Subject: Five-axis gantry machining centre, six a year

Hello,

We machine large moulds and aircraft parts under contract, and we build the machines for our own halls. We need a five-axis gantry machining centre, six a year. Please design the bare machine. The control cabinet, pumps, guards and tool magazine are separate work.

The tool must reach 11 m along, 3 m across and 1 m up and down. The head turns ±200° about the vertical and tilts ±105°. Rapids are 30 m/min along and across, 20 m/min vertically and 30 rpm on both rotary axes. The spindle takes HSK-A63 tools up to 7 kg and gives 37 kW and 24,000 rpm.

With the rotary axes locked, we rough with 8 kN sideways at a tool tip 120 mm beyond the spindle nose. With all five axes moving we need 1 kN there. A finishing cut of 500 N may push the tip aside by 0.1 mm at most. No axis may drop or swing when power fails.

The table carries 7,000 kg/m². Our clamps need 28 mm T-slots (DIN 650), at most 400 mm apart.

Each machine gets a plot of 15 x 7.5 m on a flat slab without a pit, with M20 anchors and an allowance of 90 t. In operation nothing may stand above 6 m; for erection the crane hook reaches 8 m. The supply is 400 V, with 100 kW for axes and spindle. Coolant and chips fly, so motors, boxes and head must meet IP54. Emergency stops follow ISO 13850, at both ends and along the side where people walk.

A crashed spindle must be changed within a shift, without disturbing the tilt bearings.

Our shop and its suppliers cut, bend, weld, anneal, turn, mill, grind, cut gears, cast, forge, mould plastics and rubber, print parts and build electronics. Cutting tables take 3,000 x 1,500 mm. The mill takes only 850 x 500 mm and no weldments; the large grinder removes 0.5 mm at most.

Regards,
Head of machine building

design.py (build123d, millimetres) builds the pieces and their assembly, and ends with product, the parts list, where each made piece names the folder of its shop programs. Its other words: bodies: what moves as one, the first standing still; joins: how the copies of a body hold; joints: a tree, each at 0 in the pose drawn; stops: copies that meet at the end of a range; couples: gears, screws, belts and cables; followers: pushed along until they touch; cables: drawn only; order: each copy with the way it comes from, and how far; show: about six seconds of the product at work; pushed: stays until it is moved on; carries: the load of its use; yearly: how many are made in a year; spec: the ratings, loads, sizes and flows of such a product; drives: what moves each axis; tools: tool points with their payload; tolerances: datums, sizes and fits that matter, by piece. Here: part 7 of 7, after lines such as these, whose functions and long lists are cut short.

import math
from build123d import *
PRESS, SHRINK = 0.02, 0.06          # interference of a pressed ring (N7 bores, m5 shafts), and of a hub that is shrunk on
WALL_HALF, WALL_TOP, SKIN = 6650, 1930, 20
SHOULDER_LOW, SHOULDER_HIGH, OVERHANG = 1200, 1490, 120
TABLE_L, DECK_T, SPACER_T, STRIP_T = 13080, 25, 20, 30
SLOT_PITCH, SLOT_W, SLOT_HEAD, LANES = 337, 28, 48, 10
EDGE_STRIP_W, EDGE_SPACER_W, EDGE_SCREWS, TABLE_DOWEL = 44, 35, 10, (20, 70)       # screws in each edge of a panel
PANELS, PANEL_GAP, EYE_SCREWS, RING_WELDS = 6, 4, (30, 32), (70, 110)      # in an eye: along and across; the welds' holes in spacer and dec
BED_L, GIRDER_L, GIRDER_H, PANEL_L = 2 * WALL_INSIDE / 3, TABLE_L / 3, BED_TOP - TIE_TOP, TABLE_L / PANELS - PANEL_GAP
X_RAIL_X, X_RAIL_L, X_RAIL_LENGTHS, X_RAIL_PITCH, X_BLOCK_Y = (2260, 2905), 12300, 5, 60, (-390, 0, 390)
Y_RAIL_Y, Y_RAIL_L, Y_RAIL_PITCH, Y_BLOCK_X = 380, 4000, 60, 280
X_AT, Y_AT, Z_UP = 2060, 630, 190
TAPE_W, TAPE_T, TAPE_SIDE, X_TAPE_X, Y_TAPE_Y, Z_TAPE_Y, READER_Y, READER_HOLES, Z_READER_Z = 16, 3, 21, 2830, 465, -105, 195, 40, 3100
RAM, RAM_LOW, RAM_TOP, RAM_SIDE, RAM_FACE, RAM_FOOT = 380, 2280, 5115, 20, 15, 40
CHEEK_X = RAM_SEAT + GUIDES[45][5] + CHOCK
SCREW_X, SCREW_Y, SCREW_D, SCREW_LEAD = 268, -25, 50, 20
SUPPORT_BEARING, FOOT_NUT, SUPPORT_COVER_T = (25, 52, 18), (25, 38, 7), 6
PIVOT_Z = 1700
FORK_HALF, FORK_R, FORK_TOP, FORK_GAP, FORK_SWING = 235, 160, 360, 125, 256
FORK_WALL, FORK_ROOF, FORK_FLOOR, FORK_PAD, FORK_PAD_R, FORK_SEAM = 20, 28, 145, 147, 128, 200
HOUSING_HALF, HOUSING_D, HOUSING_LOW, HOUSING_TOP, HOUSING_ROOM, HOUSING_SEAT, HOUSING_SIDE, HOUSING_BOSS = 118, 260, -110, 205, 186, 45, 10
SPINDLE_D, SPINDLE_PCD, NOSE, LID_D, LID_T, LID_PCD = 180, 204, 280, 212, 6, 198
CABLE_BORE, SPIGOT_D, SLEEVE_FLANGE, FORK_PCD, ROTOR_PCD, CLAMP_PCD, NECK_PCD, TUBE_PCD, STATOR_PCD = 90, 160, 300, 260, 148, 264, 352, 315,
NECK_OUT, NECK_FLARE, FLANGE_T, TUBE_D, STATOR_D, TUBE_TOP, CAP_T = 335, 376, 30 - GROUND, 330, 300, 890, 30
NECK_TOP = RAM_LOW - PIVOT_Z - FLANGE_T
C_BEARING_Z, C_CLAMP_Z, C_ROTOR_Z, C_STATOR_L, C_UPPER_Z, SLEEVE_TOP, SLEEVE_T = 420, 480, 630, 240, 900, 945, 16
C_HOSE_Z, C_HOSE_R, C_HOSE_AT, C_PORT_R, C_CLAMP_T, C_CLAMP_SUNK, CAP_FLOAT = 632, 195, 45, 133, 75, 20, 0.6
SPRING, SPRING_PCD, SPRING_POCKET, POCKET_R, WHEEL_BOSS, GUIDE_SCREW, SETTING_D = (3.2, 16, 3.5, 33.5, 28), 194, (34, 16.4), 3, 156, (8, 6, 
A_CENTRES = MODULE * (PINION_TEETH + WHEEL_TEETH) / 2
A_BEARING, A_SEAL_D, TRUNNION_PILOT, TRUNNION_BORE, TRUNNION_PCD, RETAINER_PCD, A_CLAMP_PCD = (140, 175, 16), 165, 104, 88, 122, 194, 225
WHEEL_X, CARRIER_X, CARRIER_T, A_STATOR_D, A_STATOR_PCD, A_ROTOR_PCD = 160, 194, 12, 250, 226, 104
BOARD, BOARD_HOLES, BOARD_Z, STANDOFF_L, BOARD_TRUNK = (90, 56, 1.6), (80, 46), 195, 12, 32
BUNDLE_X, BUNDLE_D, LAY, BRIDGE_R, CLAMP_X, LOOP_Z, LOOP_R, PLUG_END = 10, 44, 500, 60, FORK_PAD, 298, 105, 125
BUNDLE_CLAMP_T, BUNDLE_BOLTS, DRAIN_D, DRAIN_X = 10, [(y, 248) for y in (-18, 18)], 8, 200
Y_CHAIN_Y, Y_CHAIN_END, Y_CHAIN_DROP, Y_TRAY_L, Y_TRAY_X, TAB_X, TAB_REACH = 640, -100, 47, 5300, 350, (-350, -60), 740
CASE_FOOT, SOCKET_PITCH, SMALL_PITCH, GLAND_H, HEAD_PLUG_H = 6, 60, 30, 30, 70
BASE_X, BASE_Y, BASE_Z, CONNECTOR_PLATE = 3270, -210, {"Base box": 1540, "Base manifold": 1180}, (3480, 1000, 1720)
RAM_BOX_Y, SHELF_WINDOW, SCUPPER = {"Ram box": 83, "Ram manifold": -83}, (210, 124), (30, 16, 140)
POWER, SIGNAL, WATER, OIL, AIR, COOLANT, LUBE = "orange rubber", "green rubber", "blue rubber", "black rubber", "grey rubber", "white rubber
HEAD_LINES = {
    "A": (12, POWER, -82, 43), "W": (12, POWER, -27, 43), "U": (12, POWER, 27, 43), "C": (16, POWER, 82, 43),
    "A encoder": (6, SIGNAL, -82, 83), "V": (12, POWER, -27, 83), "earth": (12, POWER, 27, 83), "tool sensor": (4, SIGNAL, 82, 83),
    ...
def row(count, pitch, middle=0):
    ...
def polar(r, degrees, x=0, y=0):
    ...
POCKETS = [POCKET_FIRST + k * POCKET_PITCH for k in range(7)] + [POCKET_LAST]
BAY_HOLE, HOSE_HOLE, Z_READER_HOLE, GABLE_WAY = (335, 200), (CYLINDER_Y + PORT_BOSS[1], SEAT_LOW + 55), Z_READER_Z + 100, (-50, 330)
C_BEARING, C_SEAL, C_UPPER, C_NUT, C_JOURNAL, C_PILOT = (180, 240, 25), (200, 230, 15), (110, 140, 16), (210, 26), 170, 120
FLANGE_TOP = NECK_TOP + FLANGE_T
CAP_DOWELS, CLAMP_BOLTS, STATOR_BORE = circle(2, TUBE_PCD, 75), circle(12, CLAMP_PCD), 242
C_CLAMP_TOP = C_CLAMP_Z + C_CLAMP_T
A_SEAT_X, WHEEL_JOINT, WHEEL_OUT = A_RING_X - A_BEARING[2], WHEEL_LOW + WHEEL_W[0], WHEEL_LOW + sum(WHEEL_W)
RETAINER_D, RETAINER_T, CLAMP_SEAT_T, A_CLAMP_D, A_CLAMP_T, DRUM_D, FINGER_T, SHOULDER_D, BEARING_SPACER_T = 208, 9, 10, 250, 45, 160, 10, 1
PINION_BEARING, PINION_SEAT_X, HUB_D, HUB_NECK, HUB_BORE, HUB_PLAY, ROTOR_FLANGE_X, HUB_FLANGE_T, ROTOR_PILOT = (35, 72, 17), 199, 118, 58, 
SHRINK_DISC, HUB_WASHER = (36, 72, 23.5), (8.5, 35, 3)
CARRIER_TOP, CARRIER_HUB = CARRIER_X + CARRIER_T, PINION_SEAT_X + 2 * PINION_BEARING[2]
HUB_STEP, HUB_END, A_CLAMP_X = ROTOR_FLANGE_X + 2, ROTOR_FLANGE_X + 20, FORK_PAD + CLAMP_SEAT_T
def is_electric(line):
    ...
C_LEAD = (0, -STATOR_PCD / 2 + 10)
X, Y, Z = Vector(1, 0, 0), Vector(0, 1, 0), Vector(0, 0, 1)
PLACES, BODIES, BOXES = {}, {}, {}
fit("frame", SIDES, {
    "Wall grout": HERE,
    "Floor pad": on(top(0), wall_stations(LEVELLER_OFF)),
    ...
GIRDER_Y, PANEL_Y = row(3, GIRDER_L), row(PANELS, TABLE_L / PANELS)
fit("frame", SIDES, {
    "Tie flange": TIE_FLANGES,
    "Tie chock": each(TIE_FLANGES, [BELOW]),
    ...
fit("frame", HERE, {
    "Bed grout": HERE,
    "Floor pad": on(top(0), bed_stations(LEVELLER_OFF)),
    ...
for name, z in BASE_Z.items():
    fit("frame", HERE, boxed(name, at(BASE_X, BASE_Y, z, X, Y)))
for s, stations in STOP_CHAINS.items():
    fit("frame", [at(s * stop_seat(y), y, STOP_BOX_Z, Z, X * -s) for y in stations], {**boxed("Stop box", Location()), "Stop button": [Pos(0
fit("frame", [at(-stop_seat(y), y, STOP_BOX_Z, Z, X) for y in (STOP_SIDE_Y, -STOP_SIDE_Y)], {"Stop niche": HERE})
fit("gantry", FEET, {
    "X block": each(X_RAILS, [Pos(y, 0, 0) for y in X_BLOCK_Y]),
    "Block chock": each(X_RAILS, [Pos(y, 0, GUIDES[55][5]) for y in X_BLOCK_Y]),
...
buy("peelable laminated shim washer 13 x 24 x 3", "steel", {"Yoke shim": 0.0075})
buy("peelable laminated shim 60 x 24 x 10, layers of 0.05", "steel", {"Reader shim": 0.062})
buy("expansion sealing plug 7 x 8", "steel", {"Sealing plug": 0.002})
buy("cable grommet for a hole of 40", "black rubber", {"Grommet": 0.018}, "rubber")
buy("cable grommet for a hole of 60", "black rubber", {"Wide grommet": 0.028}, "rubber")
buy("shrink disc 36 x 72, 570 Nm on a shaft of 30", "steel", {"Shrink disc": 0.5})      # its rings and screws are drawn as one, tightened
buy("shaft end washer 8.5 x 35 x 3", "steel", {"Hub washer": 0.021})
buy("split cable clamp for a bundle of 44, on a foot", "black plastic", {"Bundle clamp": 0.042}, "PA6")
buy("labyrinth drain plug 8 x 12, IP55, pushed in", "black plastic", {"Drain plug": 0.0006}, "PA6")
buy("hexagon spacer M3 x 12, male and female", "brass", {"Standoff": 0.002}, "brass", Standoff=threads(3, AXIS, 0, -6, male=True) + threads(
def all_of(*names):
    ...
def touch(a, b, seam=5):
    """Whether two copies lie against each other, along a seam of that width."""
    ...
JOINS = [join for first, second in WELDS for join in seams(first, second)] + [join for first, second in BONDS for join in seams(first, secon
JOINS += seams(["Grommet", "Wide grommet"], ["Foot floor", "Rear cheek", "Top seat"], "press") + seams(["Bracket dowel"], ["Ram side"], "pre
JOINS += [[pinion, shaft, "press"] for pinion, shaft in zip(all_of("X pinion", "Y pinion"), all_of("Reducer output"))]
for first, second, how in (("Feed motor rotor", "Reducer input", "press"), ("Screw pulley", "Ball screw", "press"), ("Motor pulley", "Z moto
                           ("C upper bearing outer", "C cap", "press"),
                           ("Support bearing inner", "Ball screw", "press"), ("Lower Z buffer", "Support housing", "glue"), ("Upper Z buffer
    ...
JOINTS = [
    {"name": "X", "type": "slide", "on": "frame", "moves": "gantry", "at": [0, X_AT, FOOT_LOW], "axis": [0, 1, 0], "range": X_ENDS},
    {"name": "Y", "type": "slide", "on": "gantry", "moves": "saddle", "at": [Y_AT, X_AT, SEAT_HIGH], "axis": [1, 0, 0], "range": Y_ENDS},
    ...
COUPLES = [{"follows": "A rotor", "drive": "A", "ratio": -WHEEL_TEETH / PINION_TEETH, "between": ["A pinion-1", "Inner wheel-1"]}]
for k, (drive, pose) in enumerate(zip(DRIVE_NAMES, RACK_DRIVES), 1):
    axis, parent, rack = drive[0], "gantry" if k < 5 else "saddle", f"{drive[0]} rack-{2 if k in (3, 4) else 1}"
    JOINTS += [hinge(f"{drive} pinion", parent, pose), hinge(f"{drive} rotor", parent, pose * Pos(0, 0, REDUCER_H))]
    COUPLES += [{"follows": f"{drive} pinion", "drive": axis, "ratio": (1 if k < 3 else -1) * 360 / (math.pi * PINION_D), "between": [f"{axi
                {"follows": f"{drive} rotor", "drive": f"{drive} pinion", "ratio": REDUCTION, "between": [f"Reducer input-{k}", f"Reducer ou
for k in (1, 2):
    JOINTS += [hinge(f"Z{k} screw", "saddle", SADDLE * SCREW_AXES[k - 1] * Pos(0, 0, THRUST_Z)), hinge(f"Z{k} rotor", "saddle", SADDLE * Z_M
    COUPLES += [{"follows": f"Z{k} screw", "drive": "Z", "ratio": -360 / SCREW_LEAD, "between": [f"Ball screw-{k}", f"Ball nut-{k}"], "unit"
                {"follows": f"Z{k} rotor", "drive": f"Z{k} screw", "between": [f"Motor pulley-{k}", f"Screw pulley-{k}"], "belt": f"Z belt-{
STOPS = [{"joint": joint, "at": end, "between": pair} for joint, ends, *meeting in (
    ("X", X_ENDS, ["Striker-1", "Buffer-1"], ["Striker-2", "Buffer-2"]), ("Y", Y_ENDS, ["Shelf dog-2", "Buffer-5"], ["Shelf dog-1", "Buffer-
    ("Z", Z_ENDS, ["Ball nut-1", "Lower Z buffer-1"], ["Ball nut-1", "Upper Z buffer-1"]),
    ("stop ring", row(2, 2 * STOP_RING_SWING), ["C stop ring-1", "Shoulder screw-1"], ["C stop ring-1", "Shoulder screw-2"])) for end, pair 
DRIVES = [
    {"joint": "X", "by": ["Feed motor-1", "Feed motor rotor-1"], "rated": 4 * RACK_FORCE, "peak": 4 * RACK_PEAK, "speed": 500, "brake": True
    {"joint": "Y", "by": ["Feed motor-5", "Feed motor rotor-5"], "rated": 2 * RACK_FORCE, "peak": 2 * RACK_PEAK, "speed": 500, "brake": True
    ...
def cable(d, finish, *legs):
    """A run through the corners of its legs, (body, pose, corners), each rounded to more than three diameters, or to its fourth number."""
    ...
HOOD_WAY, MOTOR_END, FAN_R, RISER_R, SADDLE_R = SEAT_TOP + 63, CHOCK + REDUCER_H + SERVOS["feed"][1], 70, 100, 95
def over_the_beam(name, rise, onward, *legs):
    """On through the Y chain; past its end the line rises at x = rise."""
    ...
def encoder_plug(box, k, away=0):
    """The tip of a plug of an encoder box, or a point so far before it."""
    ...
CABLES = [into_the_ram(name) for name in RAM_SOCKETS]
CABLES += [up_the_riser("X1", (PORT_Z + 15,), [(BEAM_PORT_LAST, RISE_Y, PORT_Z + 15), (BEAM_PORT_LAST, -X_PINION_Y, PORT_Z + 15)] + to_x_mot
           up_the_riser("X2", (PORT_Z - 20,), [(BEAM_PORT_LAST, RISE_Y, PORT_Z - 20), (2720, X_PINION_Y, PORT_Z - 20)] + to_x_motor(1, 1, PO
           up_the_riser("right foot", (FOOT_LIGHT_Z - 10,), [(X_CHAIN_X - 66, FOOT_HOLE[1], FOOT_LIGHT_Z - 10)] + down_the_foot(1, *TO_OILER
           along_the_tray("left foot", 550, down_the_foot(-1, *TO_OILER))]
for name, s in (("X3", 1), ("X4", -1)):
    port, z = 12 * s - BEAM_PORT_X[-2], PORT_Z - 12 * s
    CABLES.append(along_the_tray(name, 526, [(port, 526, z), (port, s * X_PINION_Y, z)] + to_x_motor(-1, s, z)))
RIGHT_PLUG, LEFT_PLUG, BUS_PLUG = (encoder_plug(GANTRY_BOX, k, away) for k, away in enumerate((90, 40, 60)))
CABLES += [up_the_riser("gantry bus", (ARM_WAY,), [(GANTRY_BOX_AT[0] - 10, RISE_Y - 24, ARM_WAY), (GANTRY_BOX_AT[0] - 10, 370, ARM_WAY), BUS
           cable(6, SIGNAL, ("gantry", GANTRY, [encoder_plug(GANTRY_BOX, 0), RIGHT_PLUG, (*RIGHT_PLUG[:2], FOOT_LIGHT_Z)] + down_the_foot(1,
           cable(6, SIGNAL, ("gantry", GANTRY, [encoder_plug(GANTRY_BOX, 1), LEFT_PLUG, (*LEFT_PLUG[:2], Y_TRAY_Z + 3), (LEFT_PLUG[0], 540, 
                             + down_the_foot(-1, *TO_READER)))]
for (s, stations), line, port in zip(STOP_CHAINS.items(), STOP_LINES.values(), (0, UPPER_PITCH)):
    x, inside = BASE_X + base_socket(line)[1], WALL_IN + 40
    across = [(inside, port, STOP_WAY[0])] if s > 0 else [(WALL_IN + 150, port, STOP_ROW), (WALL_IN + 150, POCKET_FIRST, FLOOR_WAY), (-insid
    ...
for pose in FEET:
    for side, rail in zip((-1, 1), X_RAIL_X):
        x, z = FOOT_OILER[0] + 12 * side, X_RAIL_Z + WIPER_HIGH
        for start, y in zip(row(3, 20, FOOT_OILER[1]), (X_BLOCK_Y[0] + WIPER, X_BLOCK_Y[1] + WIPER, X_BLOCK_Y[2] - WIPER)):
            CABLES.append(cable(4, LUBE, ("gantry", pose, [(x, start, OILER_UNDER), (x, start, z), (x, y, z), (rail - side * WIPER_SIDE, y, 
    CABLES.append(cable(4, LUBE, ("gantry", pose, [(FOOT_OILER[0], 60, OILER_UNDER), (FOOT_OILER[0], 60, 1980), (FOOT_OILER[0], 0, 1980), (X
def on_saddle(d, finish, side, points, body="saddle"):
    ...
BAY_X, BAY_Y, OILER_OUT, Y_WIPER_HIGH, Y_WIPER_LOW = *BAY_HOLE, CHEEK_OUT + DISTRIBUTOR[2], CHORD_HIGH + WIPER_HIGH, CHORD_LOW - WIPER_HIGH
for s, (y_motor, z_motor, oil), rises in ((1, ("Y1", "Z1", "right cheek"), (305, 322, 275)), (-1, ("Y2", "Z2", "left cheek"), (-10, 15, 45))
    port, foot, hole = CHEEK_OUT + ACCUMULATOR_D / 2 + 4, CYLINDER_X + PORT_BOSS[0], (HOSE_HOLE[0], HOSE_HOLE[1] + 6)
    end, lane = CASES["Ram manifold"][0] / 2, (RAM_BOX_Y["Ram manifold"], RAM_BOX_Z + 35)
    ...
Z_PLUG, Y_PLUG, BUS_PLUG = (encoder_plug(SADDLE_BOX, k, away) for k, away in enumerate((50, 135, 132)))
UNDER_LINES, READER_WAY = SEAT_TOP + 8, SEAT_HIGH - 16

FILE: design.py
CABLES += [over_the_beam("saddle bus", BUS_PLUG[:1], [BUS_PLUG, encoder_plug(SADDLE_BOX, 2)]),
           on_saddle(6, SIGNAL, 1, [encoder_plug(SADDLE_BOX, 1), Y_PLUG, (*Y_PLUG[:2], READER_WAY), (Y_PLUG[0], Y_TAPE_Y, READER_WAY), (Y_CHAIN_END + 30, Y_TAPE_Y, READER_WAY)]),
           on_saddle(6, SIGNAL, 1, [encoder_plug(SADDLE_BOX, 0), Z_PLUG, (Z_PLUG[0], 520, UNDER_LINES), (262, 520, UNDER_LINES), (262, 470, HOOD_WAY - 29), (262, 380, HOOD_WAY - 29),
                                    (BAY_X - 18, BAY_Y - 4, HOOD_WAY - 29), (BAY_X - 18, BAY_Y - 4, 3400), (330, 60, 3300), (330, Z_TAPE_Y, Z_READER_HOLE),
                                    (CHEEK_X - 21, Z_TAPE_Y, Z_READER_HOLE), (CHEEK_X - 21, Z_TAPE_Y, Z_READER_Z + 30)])]

# In the head, with torsion cables and hoses for 360 degrees a metre: C twists them by 200 over 810 in the sleeve, A by 105 over the 445 from the bundle's clamp to its plug
OUTLET, GATHERED, BRIDGE, BOARD_PLUG, GATHER_R = RAM_BOX_Z - PIVOT_Z, SLEEVE_TOP + 30, 300, STANDOFF_L + BOARD[2] + 7, 40


def from_the_shelf(name, onward, *legs):
    d, finish, x, y = line = HEAD_LINES[name]
    return cable(d, finish, ("ram", HEAD, [(x, y, OUTLET - (HEAD_PLUG_H if is_electric(line) else GLAND_H)), (x, y, OUTLET - 100, max(GATHER_R, 3.2 * d))] + onward), *legs)


def down_the_bore(name, x, y, onward=()):
    return from_the_shelf(name, [(x, y, GATHERED, GATHER_R), (x, y, SLEEVE_TOP)], ("fork", HEAD, [(x, y, onward[0][2]), *onward] if onward else []))


def spindle_way():
    """The middle of the spindle's bundle: down the sleeve, through the bridge and its clamp, and in a free loop onto the A axis."""
    far = CLAMP_X + BUNDLE_CLAMP_T - 2 + LOOP_R
    with BuildLine(Plane.XZ) as way:
        FilletPolyline((BUNDLE_X, SLEEVE_TOP), (BUNDLE_X, LOOP_Z), (CLAMP_X, LOOP_Z), radius=BRIDGE_R)
        FilletPolyline((CLAMP_X, LOOP_Z), (far, LOOP_Z), (far, 0), (PLUG_END, 0), radius=LOOP_R)
    return way.wire()


def to_the_spindle(name, r, degrees):
    """The spindle's lines are laid round the coolant hose like the strands of a rope, so that none is stretched when the bundle bends or twists."""
    way = spindle_way()

    def strand(run):
        along = run / way.length
        side, up = polar(r, degrees + 360 * max(0, run - 20) / LAY)
        return (HEAD * Pos(way @ along + (way % along).cross(Y) * side + Y * up)).position

    line, count = down_the_bore(name, *polar(r, degrees, BUNDLE_X)), 30
    for k in range(1, count + 1):
        run = k * way.length / count
        here = strand(run)
        line["through"].append(["tilt" if k == count else "fork", [round(v, 2) for v in here], [round(v, 4) for v in (here - strand(run - 0.1)).normalized()]])
    return line


def to_a_stator(name, y):
    return down_the_bore(name, -23, y, [(-225, y, BRIDGE + 14), (-225, y, A_CENTRES + math.sqrt((A_STATOR_D / 2) ** 2 - y ** 2))])


CABLES += [to_the_spindle("coolant", 0, 0)] + [to_the_spindle(name, 13, 60 * k) for k, name in enumerate(("U", "earth", "V", "W", "feed", "return"))]
CABLES += [to_the_spindle(name, 18.7, degrees) for name, degrees in (("tool sensor", 30), ("spindle encoder", 90), ("release", 210), ("air", 330))]
CABLES += [to_a_stator(name, y) for name, y in (("A return", -24), ("A feed", -13), ("A", 0))]
CABLES += [from_the_shelf(name, [(s * 12, C_LEAD[1] - 10, 1030), (s * 12, C_LEAD[1] - 10, CAP_TOP + 8)]) for name, s in (("C feed", -1), ("C return", 1))]
CABLES += [down_the_bore("A clamp", 20, -32, [(175, -70, BRIDGE), (175, -70, 105)]),
           down_the_bore("fork board", 8, 35, [(120, 50, BRIDGE), (215, 50, BRIDGE), (215, BOARD_TRUNK, BOARD_Z), (FORK_PAD + BOARD_PLUG, BOARD_TRUNK, BOARD_Z)]),
           down_the_bore("A encoder", -23, 14, [(-130, 110, BRIDGE + 14), (-225, 133, BRIDGE + 14), (-225, 133, 0), (-225, 0, 0), (-CARRIER_X, 0, 0)]),
           from_the_shelf("C", [(95, -70, 1010), (*C_LEAD, 1000), (*C_LEAD, CAP_TOP + 8)]),
           from_the_shelf("C encoder", [(90, 0, 1000), (90, 0, CAP_TOP + 20)]),
           from_the_shelf("ram board", [(-108, BOARD_TRUNK, 1030), (-108, BOARD_TRUNK, CAP_TOP + BOARD_PLUG)]),
           from_the_shelf("C clamp", [(150, -20, 1100), (*polar(C_HOSE_R, C_HOSE_AT), 1030), (*polar(C_HOSE_R, C_HOSE_AT), C_HOSE_Z), (*polar(C_PORT_R, C_HOSE_AT), C_HOSE_Z),
                                      (*polar(C_PORT_R, C_HOSE_AT), C_CLAMP_TOP)]),
           cable(4, SIGNAL, ("ram", HEAD, [(-91.5, -28.5, CAP_TOP + BOARD_PLUG), (-91.5, -28.5, 975), (-91.5, 141.8, 975), (134.2, 141.8, 975), (134.2, 141.8, C_HOSE_Z),
                                           (90.2, 97.8, C_HOSE_Z), (90.2, 97.8, C_CLAMP_TOP)])),      # C clamp's pressure switch, beside its hose
           cable(4, SIGNAL, ("fork", HEAD, [(FORK_PAD + BOARD_PLUG, -14.5, BOARD_Z - 16.5), (190, -14.5, BOARD_Z - 16.5), (190, -14.5, 125)]))]      # A clamp's pressure switch

# ---------------------------------------------------------------- order of assembly

def place_of(copy):
    name, k = copy.rsplit("-", 1)
    return PLACES[name][int(k) - 1]


def way_in(way, place):
    """up, down; out from or in toward the machine's middle, the end it lies at, the ram's flank; or along the piece's own z, against it, or along its own x."""
    x, y, _ = place.position
    side, end, flank = (math.copysign(1, v) for v in (x, y, x - Y_AT))
    ways = {"up": Z, "down": -Z, "out": X * side, "in": X * -side, "end": Y * end, "flank": X * flank, "front": -Y, "rear": Y,
            "own": place.z_axis.direction, "against": -place.z_axis.direction, "along": place.x_axis.direction}
    return [round(v, 6) for v in ways[way]]


def put(names, way, travel, only=None):
    """Steps for the copies of some pieces: those that come the same way and don't touch go in together."""
    steps = []
    for name in [names] if isinstance(names, str) else names:
        batches = []
        for copy in [f"{name}-{k}" for k in only] if only is not None else all_of(name):
            come = way_in(way, place_of(copy))
            batch = next((b for b in batches if b["from"] == come and not any(touch(copy, other, -0.6) for other in b["put"])), None)
            batch["put"].append(copy) if batch else batches.append({"put": [copy], "from": come, "travel": travel})
        steps += batches
    return steps


def screw_in(*names, only=None, travel=None):
    return [step for name in names for step in put(name, "own", travel or SCREWS[name][1] + 15, only)]


def poured(*names, body=None):
    return [{"put": [copy], "in_place": "poured"} for copy in all_of(*names) if not body or copy in BODIES[body]]


def unit(names, k, way, travel):
    """The parts of one bought unit go in together."""
    return [{"put": [f"{name}-{k}" for name in names], "from": way_in(way, place_of(f"{names[0]}-{k}")), "travel": travel}]


def bearing(name, k, way, travel):
    return unit([f"{name} outer", f"{name} inner"], k, way, travel)


def group(name, steps, way, travel):
    return [{"group": name, "steps": steps}, {"put": [f"@{name}"], "from": list(way), "travel": travel}]


def share(name, k, among=2):
    """The numbers of the copies that belong to the k-th of several like assemblies."""
    count = len(PLACES[name]) // among
    return range(count * (k - 1) + 1, count * k + 1)


def put_share(names, k, way, travel, among=2):
    return [step for name in names for step in put(name, way, travel, share(name, k, among))]


def screw_share(name, k, among=2, travel=None):
    return screw_in(name, only=share(name, k, among), travel=travel)


def put_along(names, way, travel, middle, length):
    """Steps for the copies that lie on a length of the machine."""
    return [step for name in names for step in put(name, way, travel, [k for k, place in enumerate(PLACES[name], 1) if abs(place.position.Y - middle) < length / 2])]


def bed_steps(k):
    span = row(3, BED_L)[k - 1], BED_L + 60
    steps = put_along(["Cross tie", "End tie", "Bed foot", "Bed girder", "Eye girder", "Bed side"], "up", 400, *span) + put_along(["Tie flange"], "out", 100, *span)
    steps += put_along(BED_FACES, "end", 200, *span) + put_along(["Bed cap", "Bed levelling screw"], "up", 100, *span)
    return group(f"bed {k}", steps, Z, 600)


def wall_steps(k):
    side, levellers = 3 - 2 * k, list(share("Levelling screw", k))
    steps = (put_share(SOLES, k, "up", 100) + put_share(["Bulkhead"], k, "up", 300) + put_share([n for n in WALL_SKINS if n.startswith("Outer")], k, "out", 300)
             + put_share([n for n in WALL_SKINS if n.startswith("Inner")], k, "in", 300) + (put("Stop niche", "up", 600) if k == 2 else []) + put_share(["Shoulder middle", "Shoulder end", "Wall belt"], k, "out", 200)
             + put_share(["Trough"] + LANDS + ["Land lip", "Rack seat", "Stop block"], k, "up", 200) + put_share(WALL_ENDS, k, "end", 300))
    steps += put(["Tray bracket", "Rest bracket"], "out", 100) + put("Connector plate", "along", 100) + put(["X chain tray", "X chain rest", "Rest ramp"], "up", 100) if k == 1 else []
    steps += [{"put": [f"Levelling screw-{n}" for n in some], "path": [[0, 0, 70], [way * side * 250, 0, 0]]} for some, way in ((levellers[:2 * len(POCKETS)], -1), (levellers[2 * len(POCKETS):], 1))]
    return group(f"wall {k}", steps, X * side, 300)

def panel_steps(k):
    """Built face down: strips, spacers and deck are laid on each other, and welded through the holes."""
    return group(f"panel {k}", put_along(STRIPS + SPACERS + DECKS + ["Edge screw"], "down", 100, PANEL_Y[k - 1], PANEL_L), Z, 200)


def oiler_steps(k):
    return put("Distributor", "own", 60, [k]) + put("Oil brush", "down", 60, [k]) + screw_share("Distributor screw", k, 4) + screw_share("Brush screw", k, 4)


def foot_steps(k):
    steps = put_share(["Foot floor"], k, "up", 50) + put_share(["Inner pad", "Outer pad", "Striker"], k, "down", 100)
    steps += put_share(["Foot face", "Foot side", "Foot top"], k, "up", 450)
    steps += put("Chain arm", "out", 100) + put("Cable riser", "up", 100) if k == 1 else []
    return group(f"foot {k}", steps + put("Grommet", "up", 50, [k]) + oiler_steps(k), Z, 300)


def rack_drive_steps(k):
    drive = DRIVE_NAMES[k - 1]
    steps = (unit(["Reducer case", "Reducer output", "Reducer input"], k, "up", 50) + put("Drive plate", "down", 260, [k]) + screw_share("Reducer screw", k, 6)
             + put(f"{drive[0]} pinion", "down", 80, [int(drive[1])]) + unit(["Feed motor", "Feed motor rotor"], k, "up", 130) + screw_share("Feed motor screw", k, 6))
    return group(f"{drive} drive", steps, Z, 700 if k < 5 else 1100) + [{"put": [f"Drive chock-{k}"], "in_place": "poured"}] + put_share(["Drive washer"], k, "up", 20, 6) + screw_share("Drive plate screw", k, 6)


def z_drive_steps(k):
    support = put("Support housing", "down", 50, [k]) + put("Lower Z buffer", "up", 30, [k])
    thrust = put("Thrust housing", "up", 50, [k]) + put("Upper Z buffer", "down", 30, [k])
    motor = (unit(["Z motor", "Z motor rotor"], k, "down", 100) + put("Motor pulley", "up", 70, [k]) + screw_share("Pulley screw", k, travel=50)
             + put("Z motor plate", "up", 80, [k]) + screw_share("Z motor screw", k))
    return (group(f"Z{k} support", support, -Z, 200) + bearing("Support bearing", k, "down", 160) + put(["Foot lock nut", "Support cover"], "down", 160, [k])
            + screw_share("Support screw", k, travel=250)
            + group(f"Z{k} thrust", thrust, Z, 200) + bearing("Thrust bearing", k, "up", 160) + put("Thrust cap", "up", 130, [k]) + screw_share("Thrust screw", k)
            + put("Screw lock nut", "up", 130, [k]) + put("Motor riser", "up", 160, [k, k + 2]) + put("Screw pulley", "up", 100, [k]) + group(f"Z{k} motor", motor, Z, 450))


def y_block_steps():
    """Each block is threaded on at the right-hand end of its rail."""
    places = [(copy, place_of(copy)) for copy in all_of("Y block")]
    return [{"put": [copy], "path": [[Y_RAIL_L / 2 + 95 - place.position.X, 0, 0], list(place.z_axis.direction * 150)]} for copy, place in places]


# Bed sections and walls are levelled each on its own screws and grouted. Once the grout has set, the screws are eased, the anchors tightened, and bed and walls screwed together.
# Ground gauge bars in the outer T-slots line each panel up with the last; it is screwed down on its chocks, and its dowel holes are reamed.
FRAME_STEPS = (put("Floor pad", "up", 50) + [step for k in (2, 1, 3) for step in bed_steps(k)] + wall_steps(1) + wall_steps(2) + poured("Bed grout", "Wall grout", "Tie chock")
               + screw_in("Tie screw") + [step for k in range(1, PANELS + 1) for step in panel_steps(k)] + poured("Girder chock", "Eye chock") + screw_in("Table screw")
               + put("Table dowel", "up", 120))
BEAM_STEPS = (put("Beam sole", "up", 50) + put(["Slot end", "Beam end"], "up", 100) + put("Chord", "up", 100, [1, 3]) + put(["Girder rib", "Slot web"], "up", 100)
              + put("Chord", "up", 100, [2, 4]) + put("Rack ledge", "rear", 100) + put("Beam roof", "up", 100) + put("Beam web", "rear", 100, [1, 2]) + put("Beam web", "front", 100, [3, 4])
              + put("Y chain tray", "rear", 100) + poured("Y rail chock", "Y scale chock") + put("Y rail", "own", 100) + screw_in("Y rail screw") + poured("Y rack chock") + put("Y rack", "up", 100) + screw_in("Y rack screw")
              + put(["Y scale", "Y limit magnet"], "up", 80) + put("Buffer", "own", 60, [5, 6]) + y_block_steps())
RAM_STEPS = (put(["Ram foot", "Ram side"], "up", 100) + put(["Box shelf", "Ram rib"], "front", 400) + put("Ram front", "front", 100) + put("Ram back", "rear", 100)
             + put("Ram cap", "up", 100) + put("Rod lug", "flank", 100) + poured("Z rail chock", "Z scale chock") + put("Z rail", "own", 100) + screw_in("Z rail screw") + put(["Z scale", "Z limit magnet"], "own", 50)
             + put("Z chain end", "rear", 50) + [{"put": all_of("Ram chain screw"), "path": [[0, -60, 0], [0, 0, 160], [0, -400, 0]]}]
             + [{"put": [copy], "path": [[0, 0, 175], [0, s * 400, 0]]} for k, (name, s) in enumerate(zip(RAM_BOX_Y, (1, -1)), 1) for copy in (f"Shelf gasket-{k}", f"{name}-1")]
             + [{"put": [f"Shelf screw-{n}" for n in share("Shelf screw", k)], "path": [[0, 0, 200], [0, s * 400, 0]]} for k, s in ((1, 1), (2, -1))]
             + put(["Hatch gasket", "Ram hatch"], "front", 50) + screw_in("Hatch screw") + put("Z block", "down", 1200))
SADDLE_STEPS = (put("Top seat", "up", 50) + put(["Front cheek", "Rear cheek"], "down", 100) + put("Saddle front", "front", 100) + put("Saddle back", "rear", 100)
                + put(["Front gable", "Rear gable"], "up", 100) + put(["Drive shelf", "Shelf gusset", "Shelf dog"], "flank", 100)
                + group("ram", RAM_STEPS, Z, 1500) + poured("Z block chock") + screw_in("Z block screw") + [{"put": ["Z chain-1"], "in_place": "threaded"}] + screw_in("Z chain screw")
                + [{"put": [copy], "path": [[0, SCREW_Y - Z_TAPE_Y, 0], [200, 0, 0]]} for copy in ("Z reader-1", "Reader shim-4")] + screw_in("Z reader screw")
                + put("Bracket dowel", "flank", 200) + poured("Bracket chock") + put("Nut bracket", "flank", 200) + screw_in("Bracket screw")
                + [step for k in (1, 2) for step in unit(["Ball screw", "Ball nut"], k, "down", 1300) + unit(["Cylinder barrel", "Cylinder rod"], k, "down", 2000)]
                + screw_in("Ball nut screw") + put("Accumulator", "own", 100) + screw_in("Accumulator screw") + put("Wide grommet", "own", 50) + oiler_steps(3) + oiler_steps(4)
                + put("Y chain end", "down", 50) + screw_in("Y chain screw") + put("Encoder box", "up", 100, [2]))
SPINDLE_STEPS = (put("Spindle housing", "up", 50) + unit(["Spindle body", "Spindle shaft"], 1, "down", 350) + screw_in("Spindle screw") + put("Housing lid", "up", 30) + screw_in("Lid screw"))
CARRIER_STEPS = (put("Motor carrier", "own", 50) + put("A stator", "own", 50) + screw_in("A stator screw") + bearing("Pinion bearing", 1, "own", 110) + bearing("Pinion bearing", 2, "own", 110)
                 + put("A pinion", "against", 130) + put("Bearing cap", "own", 80) + screw_in("Bearing cap screw") + put(["Rotor hub", "Hub washer"], "own", 90) + screw_in("Hub screw")
                 + put("Shrink disc", "own", 60) + unit(["A encoder", "A encoder hub"], 1, "against", 50) + screw_in("A encoder screw"))
WHEEL_STEPS = put("Inner wheel", "own", 50) + [{"put": all_of("Wheel spring"), "from": [-1, 0, 0], "travel": 40}] + put(["Outer wheel", "Guide screw"], "own", 40)
# The seal rings and the bearing spacers are ground to measure before they go in. The wheels' setting pin is drawn when the A drive is screwed down
HEAD_STEPS = (put("Fork", "up", 50) + put("Sealing plug", "against", 20) + put("Drain plug", "down", 30) + put("C sleeve", "up", 50) + screw_in("Fork screw") + group("spindle", SPINDLE_STEPS, -Z, 450)
              + put(["A seal", "Seal ring"], "own", 190) + bearing("A bearing", 1, "own", 150) + bearing("A bearing", 2, "own", 150)
              + put(["A retainer", "Clamp seat"], "own", 170) + screw_in("Retainer screw") + put(["Bearing spacer", "Trunnion", "Encoder pin"], "own", 170)
              + group("A wheel", WHEEL_STEPS, -X, 120) + screw_in("Wheel screw")
              + put("Carrier dowel", "own", 90) + group("A drive", CARRIER_STEPS, -X, 160) + screw_in("Carrier screw", "Encoder hub screw", travel=90)
              + put("A rotor", "own", 110) + screw_in("A rotor screw") + put(["Clamp drum", "A clamp"], "own", 120) + screw_in("A clamp screw", "Drum screw") + put("Stop finger", "own", 80)
              + screw_in("Finger screw", "Stop screw") + group("plug", put(["Spindle plug", "Plug tube"], "own", 50) + screw_in("Plug screw", travel=100), X, 190) + screw_in("Plug tube screw")
              + put_share(["Standoff", "Sensor board"], 2, "own", 120) + screw_share("Board screw", 2) + put("Bundle clamp", "own", 120) + screw_in("Bundle clamp screw", travel=100)
              + group("neck", put("C neck", "up", 50) + put("C seal", "down", 80), Z, 650) + bearing("C bearing", 1, "up", 560) + put(["C lock nut", "C retainer", "C clamp"], "up", 540)
              + screw_in("C clamp screw") + put("Stop pin", "own", 60) + put("C stop ring", "up", 420) + put("Shoulder screw", "up", 40)
              + group("motor tube", put(["Head flange", "C tube"], "up", 50) + screw_in("Tube screw") + put("Head dowel", "up", 50), Z, 450) + screw_in("Neck screw")
              + put("C rotor", "up", 350) + screw_in("C rotor screw") + group("C stator", put(["C stator", "C cap"], "up", 80) + screw_in("C stator screw"), Z, 350)
              + bearing("C upper bearing", 1, "up", 80) + screw_in("C cap screw") + put("C cap dowel", "up", 60) + put(["C encoder ring", "C reader"], "up", 60) + screw_in("C reader screw")
              + put_share(["Standoff", "Sensor board"], 1, "own", 60) + screw_share("Board screw", 1) + put(["Cover gasket", "Arm cover"], "own", 100) + screw_in("Cover screw"))
ORDER = (FRAME_STEPS + poured("Inner rail chock", "Outer rail chock", "X rack chock")
         + put(["X rail", "X rack"], "up", 150) + screw_in("X rail screw", "X rack screw") + put(["X scale", "X limit magnet"], "up", 50)
         + put("Buffer", "own", 60, [1, 2, 3, 4]) + put("X block", "rear", X_RAIL_L / 2 - X_AT + 600) + poured("Block chock", body="gantry")
         + foot_steps(1) + foot_steps(2) + screw_in("X block screw", travel=500)
         + put("X reader", "along", 400) + put("Reader shim", "along", 400, [1, 2]) + screw_in("X reader screw", travel=500)
         + [step for k in (1, 2, 3, 4) for step in rack_drive_steps(k)] + group("beam", BEAM_STEPS, Z, 400) + poured("Foot chock") + screw_in("Foot bolt", travel=1050) + put("Foot dowel", "up", 1050)
         + poured("Block chock", body="saddle") + group("saddle", SADDLE_STEPS, Z, 1400) + screw_in("Upper block screw")
         + put("Y reader", "along", 600) + put("Reader shim", "along", 600, [3]) + screw_in("Y reader screw", travel=250)
         + group("yoke", put(["Bottom seat", "Yoke gable", "Yoke skirt"], "down", 100) + put(["Yoke pad", "Yoke shim"], "up", 60), -Z, 300) + screw_in("Lower block screw", "Yoke screw", travel=300)
         + rack_drive_steps(5) + rack_drive_steps(6) + z_drive_steps(1) + z_drive_steps(2)
         + [{"put": all_of("Z belt"), "in_place": "wound"}]        # each belt is slipped over its pulleys and then tensioned
         + put("Riser washer", "up", 60) + screw_in("Riser screw")
         + put("Saddle pan", "down", 150) + screw_in("Pan screw", "Cylinder screw") + group("head", HEAD_STEPS, -Z, 450) + screw_in("Head screw", travel=920)
         + put(list(BASE_Z), "own", 150) + screw_in("Box screw", travel=150) + put("Encoder box", "up", 100, [1])
         + [step for k in range(1, len(PLACES["Stop box"]) + 1) for step in unit(["Stop box", "Stop button"], k, "own", 130)] + screw_in("Small box screw", travel=200)
         + [{"put": ["X chain-1", "Y chain-1"], "in_place": "threaded"}] + put("X chain end", "out", 250) + screw_in("Tray screw", "Chain arm screw")
         + group("hood", put(["Saddle hood", "Ram collar"], "up", 50) + screw_in("Collar screw"), Z, 1600) + screw_in("Hood screw") + put("Roof lid", "up", 80) + screw_in("Roof screw"))


def fits(*seats):
    """Round seats about z, as (diameter, height, ISO band)."""
    return {"general": "ISO 2768-mK", "features": [{"at": [d / 2, 0, z], "size": band} for d, z, band in seats]}


def arm_fits(d, x, band):
    """A pair of bores on the A axis, ground in one set-up."""
    return {"general": "ISO 2768-mK", "features": [{"at": [s * x, 0, d / 2], "size": band} for s in (-1, 1)]}


def slot_flanks(half):
    """The ground edges of a strip of the table; two of them leave a slot of 28 H12."""
    return {"general": "ISO 2768-mK", "features": [{"at": [300, s * half, STRIP_T / 2], "place": 0.05} for s in (-1, 1)]}


# Bearing seats, clamping faces, and the spigots that keep the motors' air gaps even, are held close; dowel holes are reamed through both pieces
TOLERANCES = {"C neck": fits((STATOR_D - 0.06, NECK_TOP + 1.5, "h7"), (C_BEARING[1], C_BEARING_Z + 12, "H7"), (C_SEAL[1], FORK_TOP + 40, "H8")),
              "Head flange": fits((STATOR_D, NECK_TOP + 10, "H8"), (TUBE_D + 0.06, FLANGE_TOP - 2, "H8")),
              "C tube": fits((TUBE_D, FLANGE_TOP - 1.5, "h7"), (STATOR_D, TUBE_TOP - 3, "H7")),
              "C cap": fits((STATOR_BORE - 0.04, TUBE_TOP - 5.3, "h7"), (C_UPPER[1] - PRESS, C_UPPER_Z + 8, "JS7")),
              "C sleeve": fits((C_UPPER[0] + PRESS, C_UPPER_Z + 8, "js7"), (C_BEARING[0], C_BEARING_Z + 12, "js7"), (C_JOURNAL, C_CLAMP_Z + 30, "h7"),
                               (C_PILOT, C_ROTOR_Z + 10, "h7"), (SPIGOT_D - 0.04, FORK_TOP - 2.5, "h7"), (C_SEAL[0], FORK_TOP + 40, "h9")),
              "Fork": arm_fits(A_BEARING[1], A_SEAT_X + 8, "H7"),
              "Spindle housing": arm_fits(TRUNNION_PILOT, HOUSING_HALF - 3, "H7"),
              "Trunnion": fits((A_BEARING[0], A_SEAT_X + 8, "h6"), (TRUNNION_PILOT - 0.02, HOUSING_HALF - 2, "h7"), (TRUNNION_PILOT - 0.02, WHEEL_X + 15, "h7")),
              "Seal ring": fits((A_SEAL[0], FORK_GAP + 3, "h9"), (A_BEARING[0] + 0.1, FORK_GAP, "H8")),
              "Clamp drum": fits((DRUM_D, A_CLAMP_X + 20, "h7"), (TRUNNION_PILOT, WHEEL_X + 15, "H7")),
              "Inner wheel": fits((TRUNNION_PILOT, WHEEL_X + 10, "H7"), (WHEEL_BOSS, WHEEL_JOINT + 6, "h6")),
              "Outer wheel": fits((WHEEL_BOSS + 0.05, WHEEL_JOINT + 6, "H7")),
              "A pinion": fits((PINION_BEARING[0], PINION_SEAT_X + 15, "js5"), (HUB_BORE - HUB_PLAY, HUB_STEP, "js6")),
              "Rotor hub": fits((HUB_BORE, HUB_STEP, "H7"), (SHRINK_DISC[0], HUB_STEP + 9, "h8"), (ROTOR_PILOT - 0.04, ROTOR_FLANGE_X + 0.7, "h7")),
              "Motor carrier": {"general": "ISO 2768-mK", "features": [{"at": [d / 2, A_CENTRES, z], "size": band}
                                                                       for d, z, band in ((PINION_BEARING[1], PINION_SEAT_X + 15, "H7"), (A_STATOR_D, CARRIER_TOP + 2, "H9"))]},
              "Thrust housing": fits((THRUST_BEARING[1], 25, "H7")),
              "Support housing": fits((SUPPORT_BEARING[1], 0, "H7")),
              "Table strip": slot_flanks((SLOT_PITCH - SLOT_W) / 2), "Eye strip": slot_flanks((SLOT_PITCH - SLOT_W) / 2), "Edge strip": slot_flanks(EDGE_STRIP_W / 2),
              "together": [["Fork", "Motor carrier"], ["Head flange", "Ram foot"], ["Foot top", "Beam sole"], ["C cap", "C tube"], ["Nut bracket", "Ram side"],
                           ["Eye spacer", "Eye girder"], ["Eye spacer", "Deck plate"], ["Eye spacer", "Middle deck plate"]]}
TOLERANCES["Spindle housing"]["features"] += fits(*[(SPINDLE_D, z, "H7") for z in (HOUSING_LOW + 20, HOUSING_TOP - 20)])["features"]
TOLERANCES["Fork"]["features"] += arm_fits(A_SEAL_D, FORK_GAP + 3, "H9")["features"] + fits((SPIGOT_D, FORK_TOP - 3, "H9"))["features"]

product = {
    "name": "Five-axis gantry machining centre",
    # The bare machine: bellows, guards, the interlocked enclosure, magazine and conveyors are added to it before it may cut.
    "yearly": 6,
    "pieces": PIECES,
    "bodies": BODIES,
    "joins": JOINS,
    "joints": JOINTS,
    "stops": STOPS,
    "couples": COUPLES,
    "followers": [{"joint": "stop ring", "between": ["C stop ring-1", "Stop pin-1"], "pushed": True}],
    "drives": DRIVES,
    "tools": [{"on": "Spindle shaft-1", "at": [Y_AT, X_AT, PIVOT_Z - NOSE], "payload_kg": 7}],

    # The drives, the control, the chiller, the oil, coolant and lubrication pumps and all valves stand in a cabinet of their own, and plug into the base box and the base manifold on the right wall.
    # 400 V three-phase feeds a 600 V DC link through a 160 A breaker and the main contactor; each module trips on its own overload or short circuit.
    # The modules, and the cables that reach each motor with its brake and encoder. Every motor has its own cable all the way:
    #   X1 to X4   4 x 30 A (56 peak), set to 16 A   hybrid cable 18 (4 x 4 mm2), unbroken through the X chain
    #   Y1, Y2     2 x 30 A (56 peak), set to 16 A   hybrid cable 18, unbroken through the X and Y chains
    #   Z1, Z2     2 x 9 A (27 peak), set to 7 A     hybrid cable 12 (4 x 1.5 mm2), the same way
    #   C          30 A, set to 28 A                 cable 16 (4 x 6 mm2) through all chains and the ram box
    #   A          18 A, set to 11 A                 cable 12 (4 x 1.5 mm2) through all chains, the ram box and the sleeve
    #   spindle    85 A (141 peak), set to 80 A      four screened cores 15 (35 mm2, 86 A in the bundle) through all chains to the ram box; from there four cores 12
    #                                                (25 mm2, for 90 C, 95 A where they lie on the water hoses) through sleeve, bridge and right trunnion
    # Every motor has an earth core, which ends on its case and so earths the slide that it is screwed to; the base box earths the frame.
    # 24 V, 20 A, fused in the cabinet: the eight motor brakes (a safe brake output on each module), and the valves.
    # 24 V through a 2 A fuse of its own in the cabinet, in signal trunk 8 (0.34 mm2): both sensor boards (a 0.5 A fuse each).
    # The boards carry 24 V only: both clamps' pressure switches. The spindle's tool sensor (cable 4) joins that trunk in the ram box. Sockets without a cable are spare.
    # Three bus cables 8 (two screened data pairs, and 24 V in 0.75 mm2 with a 2 A fuse each) run from the control to the encoder interfaces, which give each encoder 5 V, 0.35 A (cables 6):
    #   gantry bus   encoder box on the chain arm    both X read heads with their limit sensors
    #   saddle bus   encoder box on the top seat     the Y and Z read heads with theirs
    #   ram bus      ram box                         the C, A and spindle encoders, and the spindle's heat switch, which runs in its encoder cable
    # The other windings' heat switches run in the power cables, to the modules' safely separated inputs.
    # Six emergency stops lie in series on both channels of the safety relay (cables 6, 4 x 0.75 mm2, 24 V), with the cabinet's and the pendant's own.
    # Any of them opens both: the axes brake, then torque is off, the contactor drops, and the brakes and both clamps fall in.
    # Water at 3 bar, 23 l/min (hoses 22, bore 16, 1.2 bar lost out and back), takes 8 kW away at 5 K. It is shared out in the ram manifold:
    # a feed and a return each for the spindle and the C stator (hoses 12, 10 l/min each) and the A stator (hoses 8, 3 l/min).
    # Oil at 70 bar (hoses 6) goes from three 3/2 valves to the C clamp, the A clamp and the tool release. It opens them; their springs shut them when it fails.
    # Coolant at 20 bar, 20 l/min, runs through the spindle and the tool; it loses 1.6 bar in 18 m of hose 19 (bore 12) and 0.9 in the head (hose 12, bore 8).
    # Air at 6 bar (hose 8, then 6) purges the spindle's nose and leaves there.
    # Slideway oil in timed shots of 30 bar has a hose 6 to each of the four distributors, and one to the ram manifold, whose two metering units feed the ball nuts.
    # Lines of 4 reach all 28 blocks, and a brush beside each pair of X pinions and each Y pinion oils the racks.
    "cables": CABLES,
    "order": ORDER,
    "tolerances": TOLERANCES,
    "show": [{"move": {"X": -6000, "Y": -900, "spindle": 720}, "seconds": 2},
             {"move": {"Z": -650, "A": 40, "C": 90, "spindle": 1440}, "seconds": 1},
             {"move": {"X": -5200, "Y": -1900, "A": -60, "C": -90, "spindle": 2520}, "seconds": 1.5},
             {"move": {"X": -3800, "Y": 300, "Z": -400, "A": 90, "C": 180, "spindle": 3600}, "seconds": 1.5},
             {"move": {"X": 0, "Y": 0, "Z": 0, "A": 0, "C": 0, "spindle": 4320}, "seconds": 1.5}],
    "carries": [{"on": ["Table strip-8"], "newtons": round(7000 * 9.81 * SLOT_PITCH * PANEL_L / 1e6, -3)}],       # 7000 kg on each square metre of the table
    "spec": {"size": [2 * (WALL_HALF + OVERHANG), None, RAM_TOP], "grams": 75e6,
             "volts": 400, "watts": 100000, "ip": 54,      # of the motors, the boxes and the head
             "loads": [{"on": "Spindle shaft-1", "newtons": 8000, "way": way, "at": [Y_AT, X_AT, PIVOT_Z - NOSE]} for way in ([1, 0, 0], [0, 1, 0])]},
}
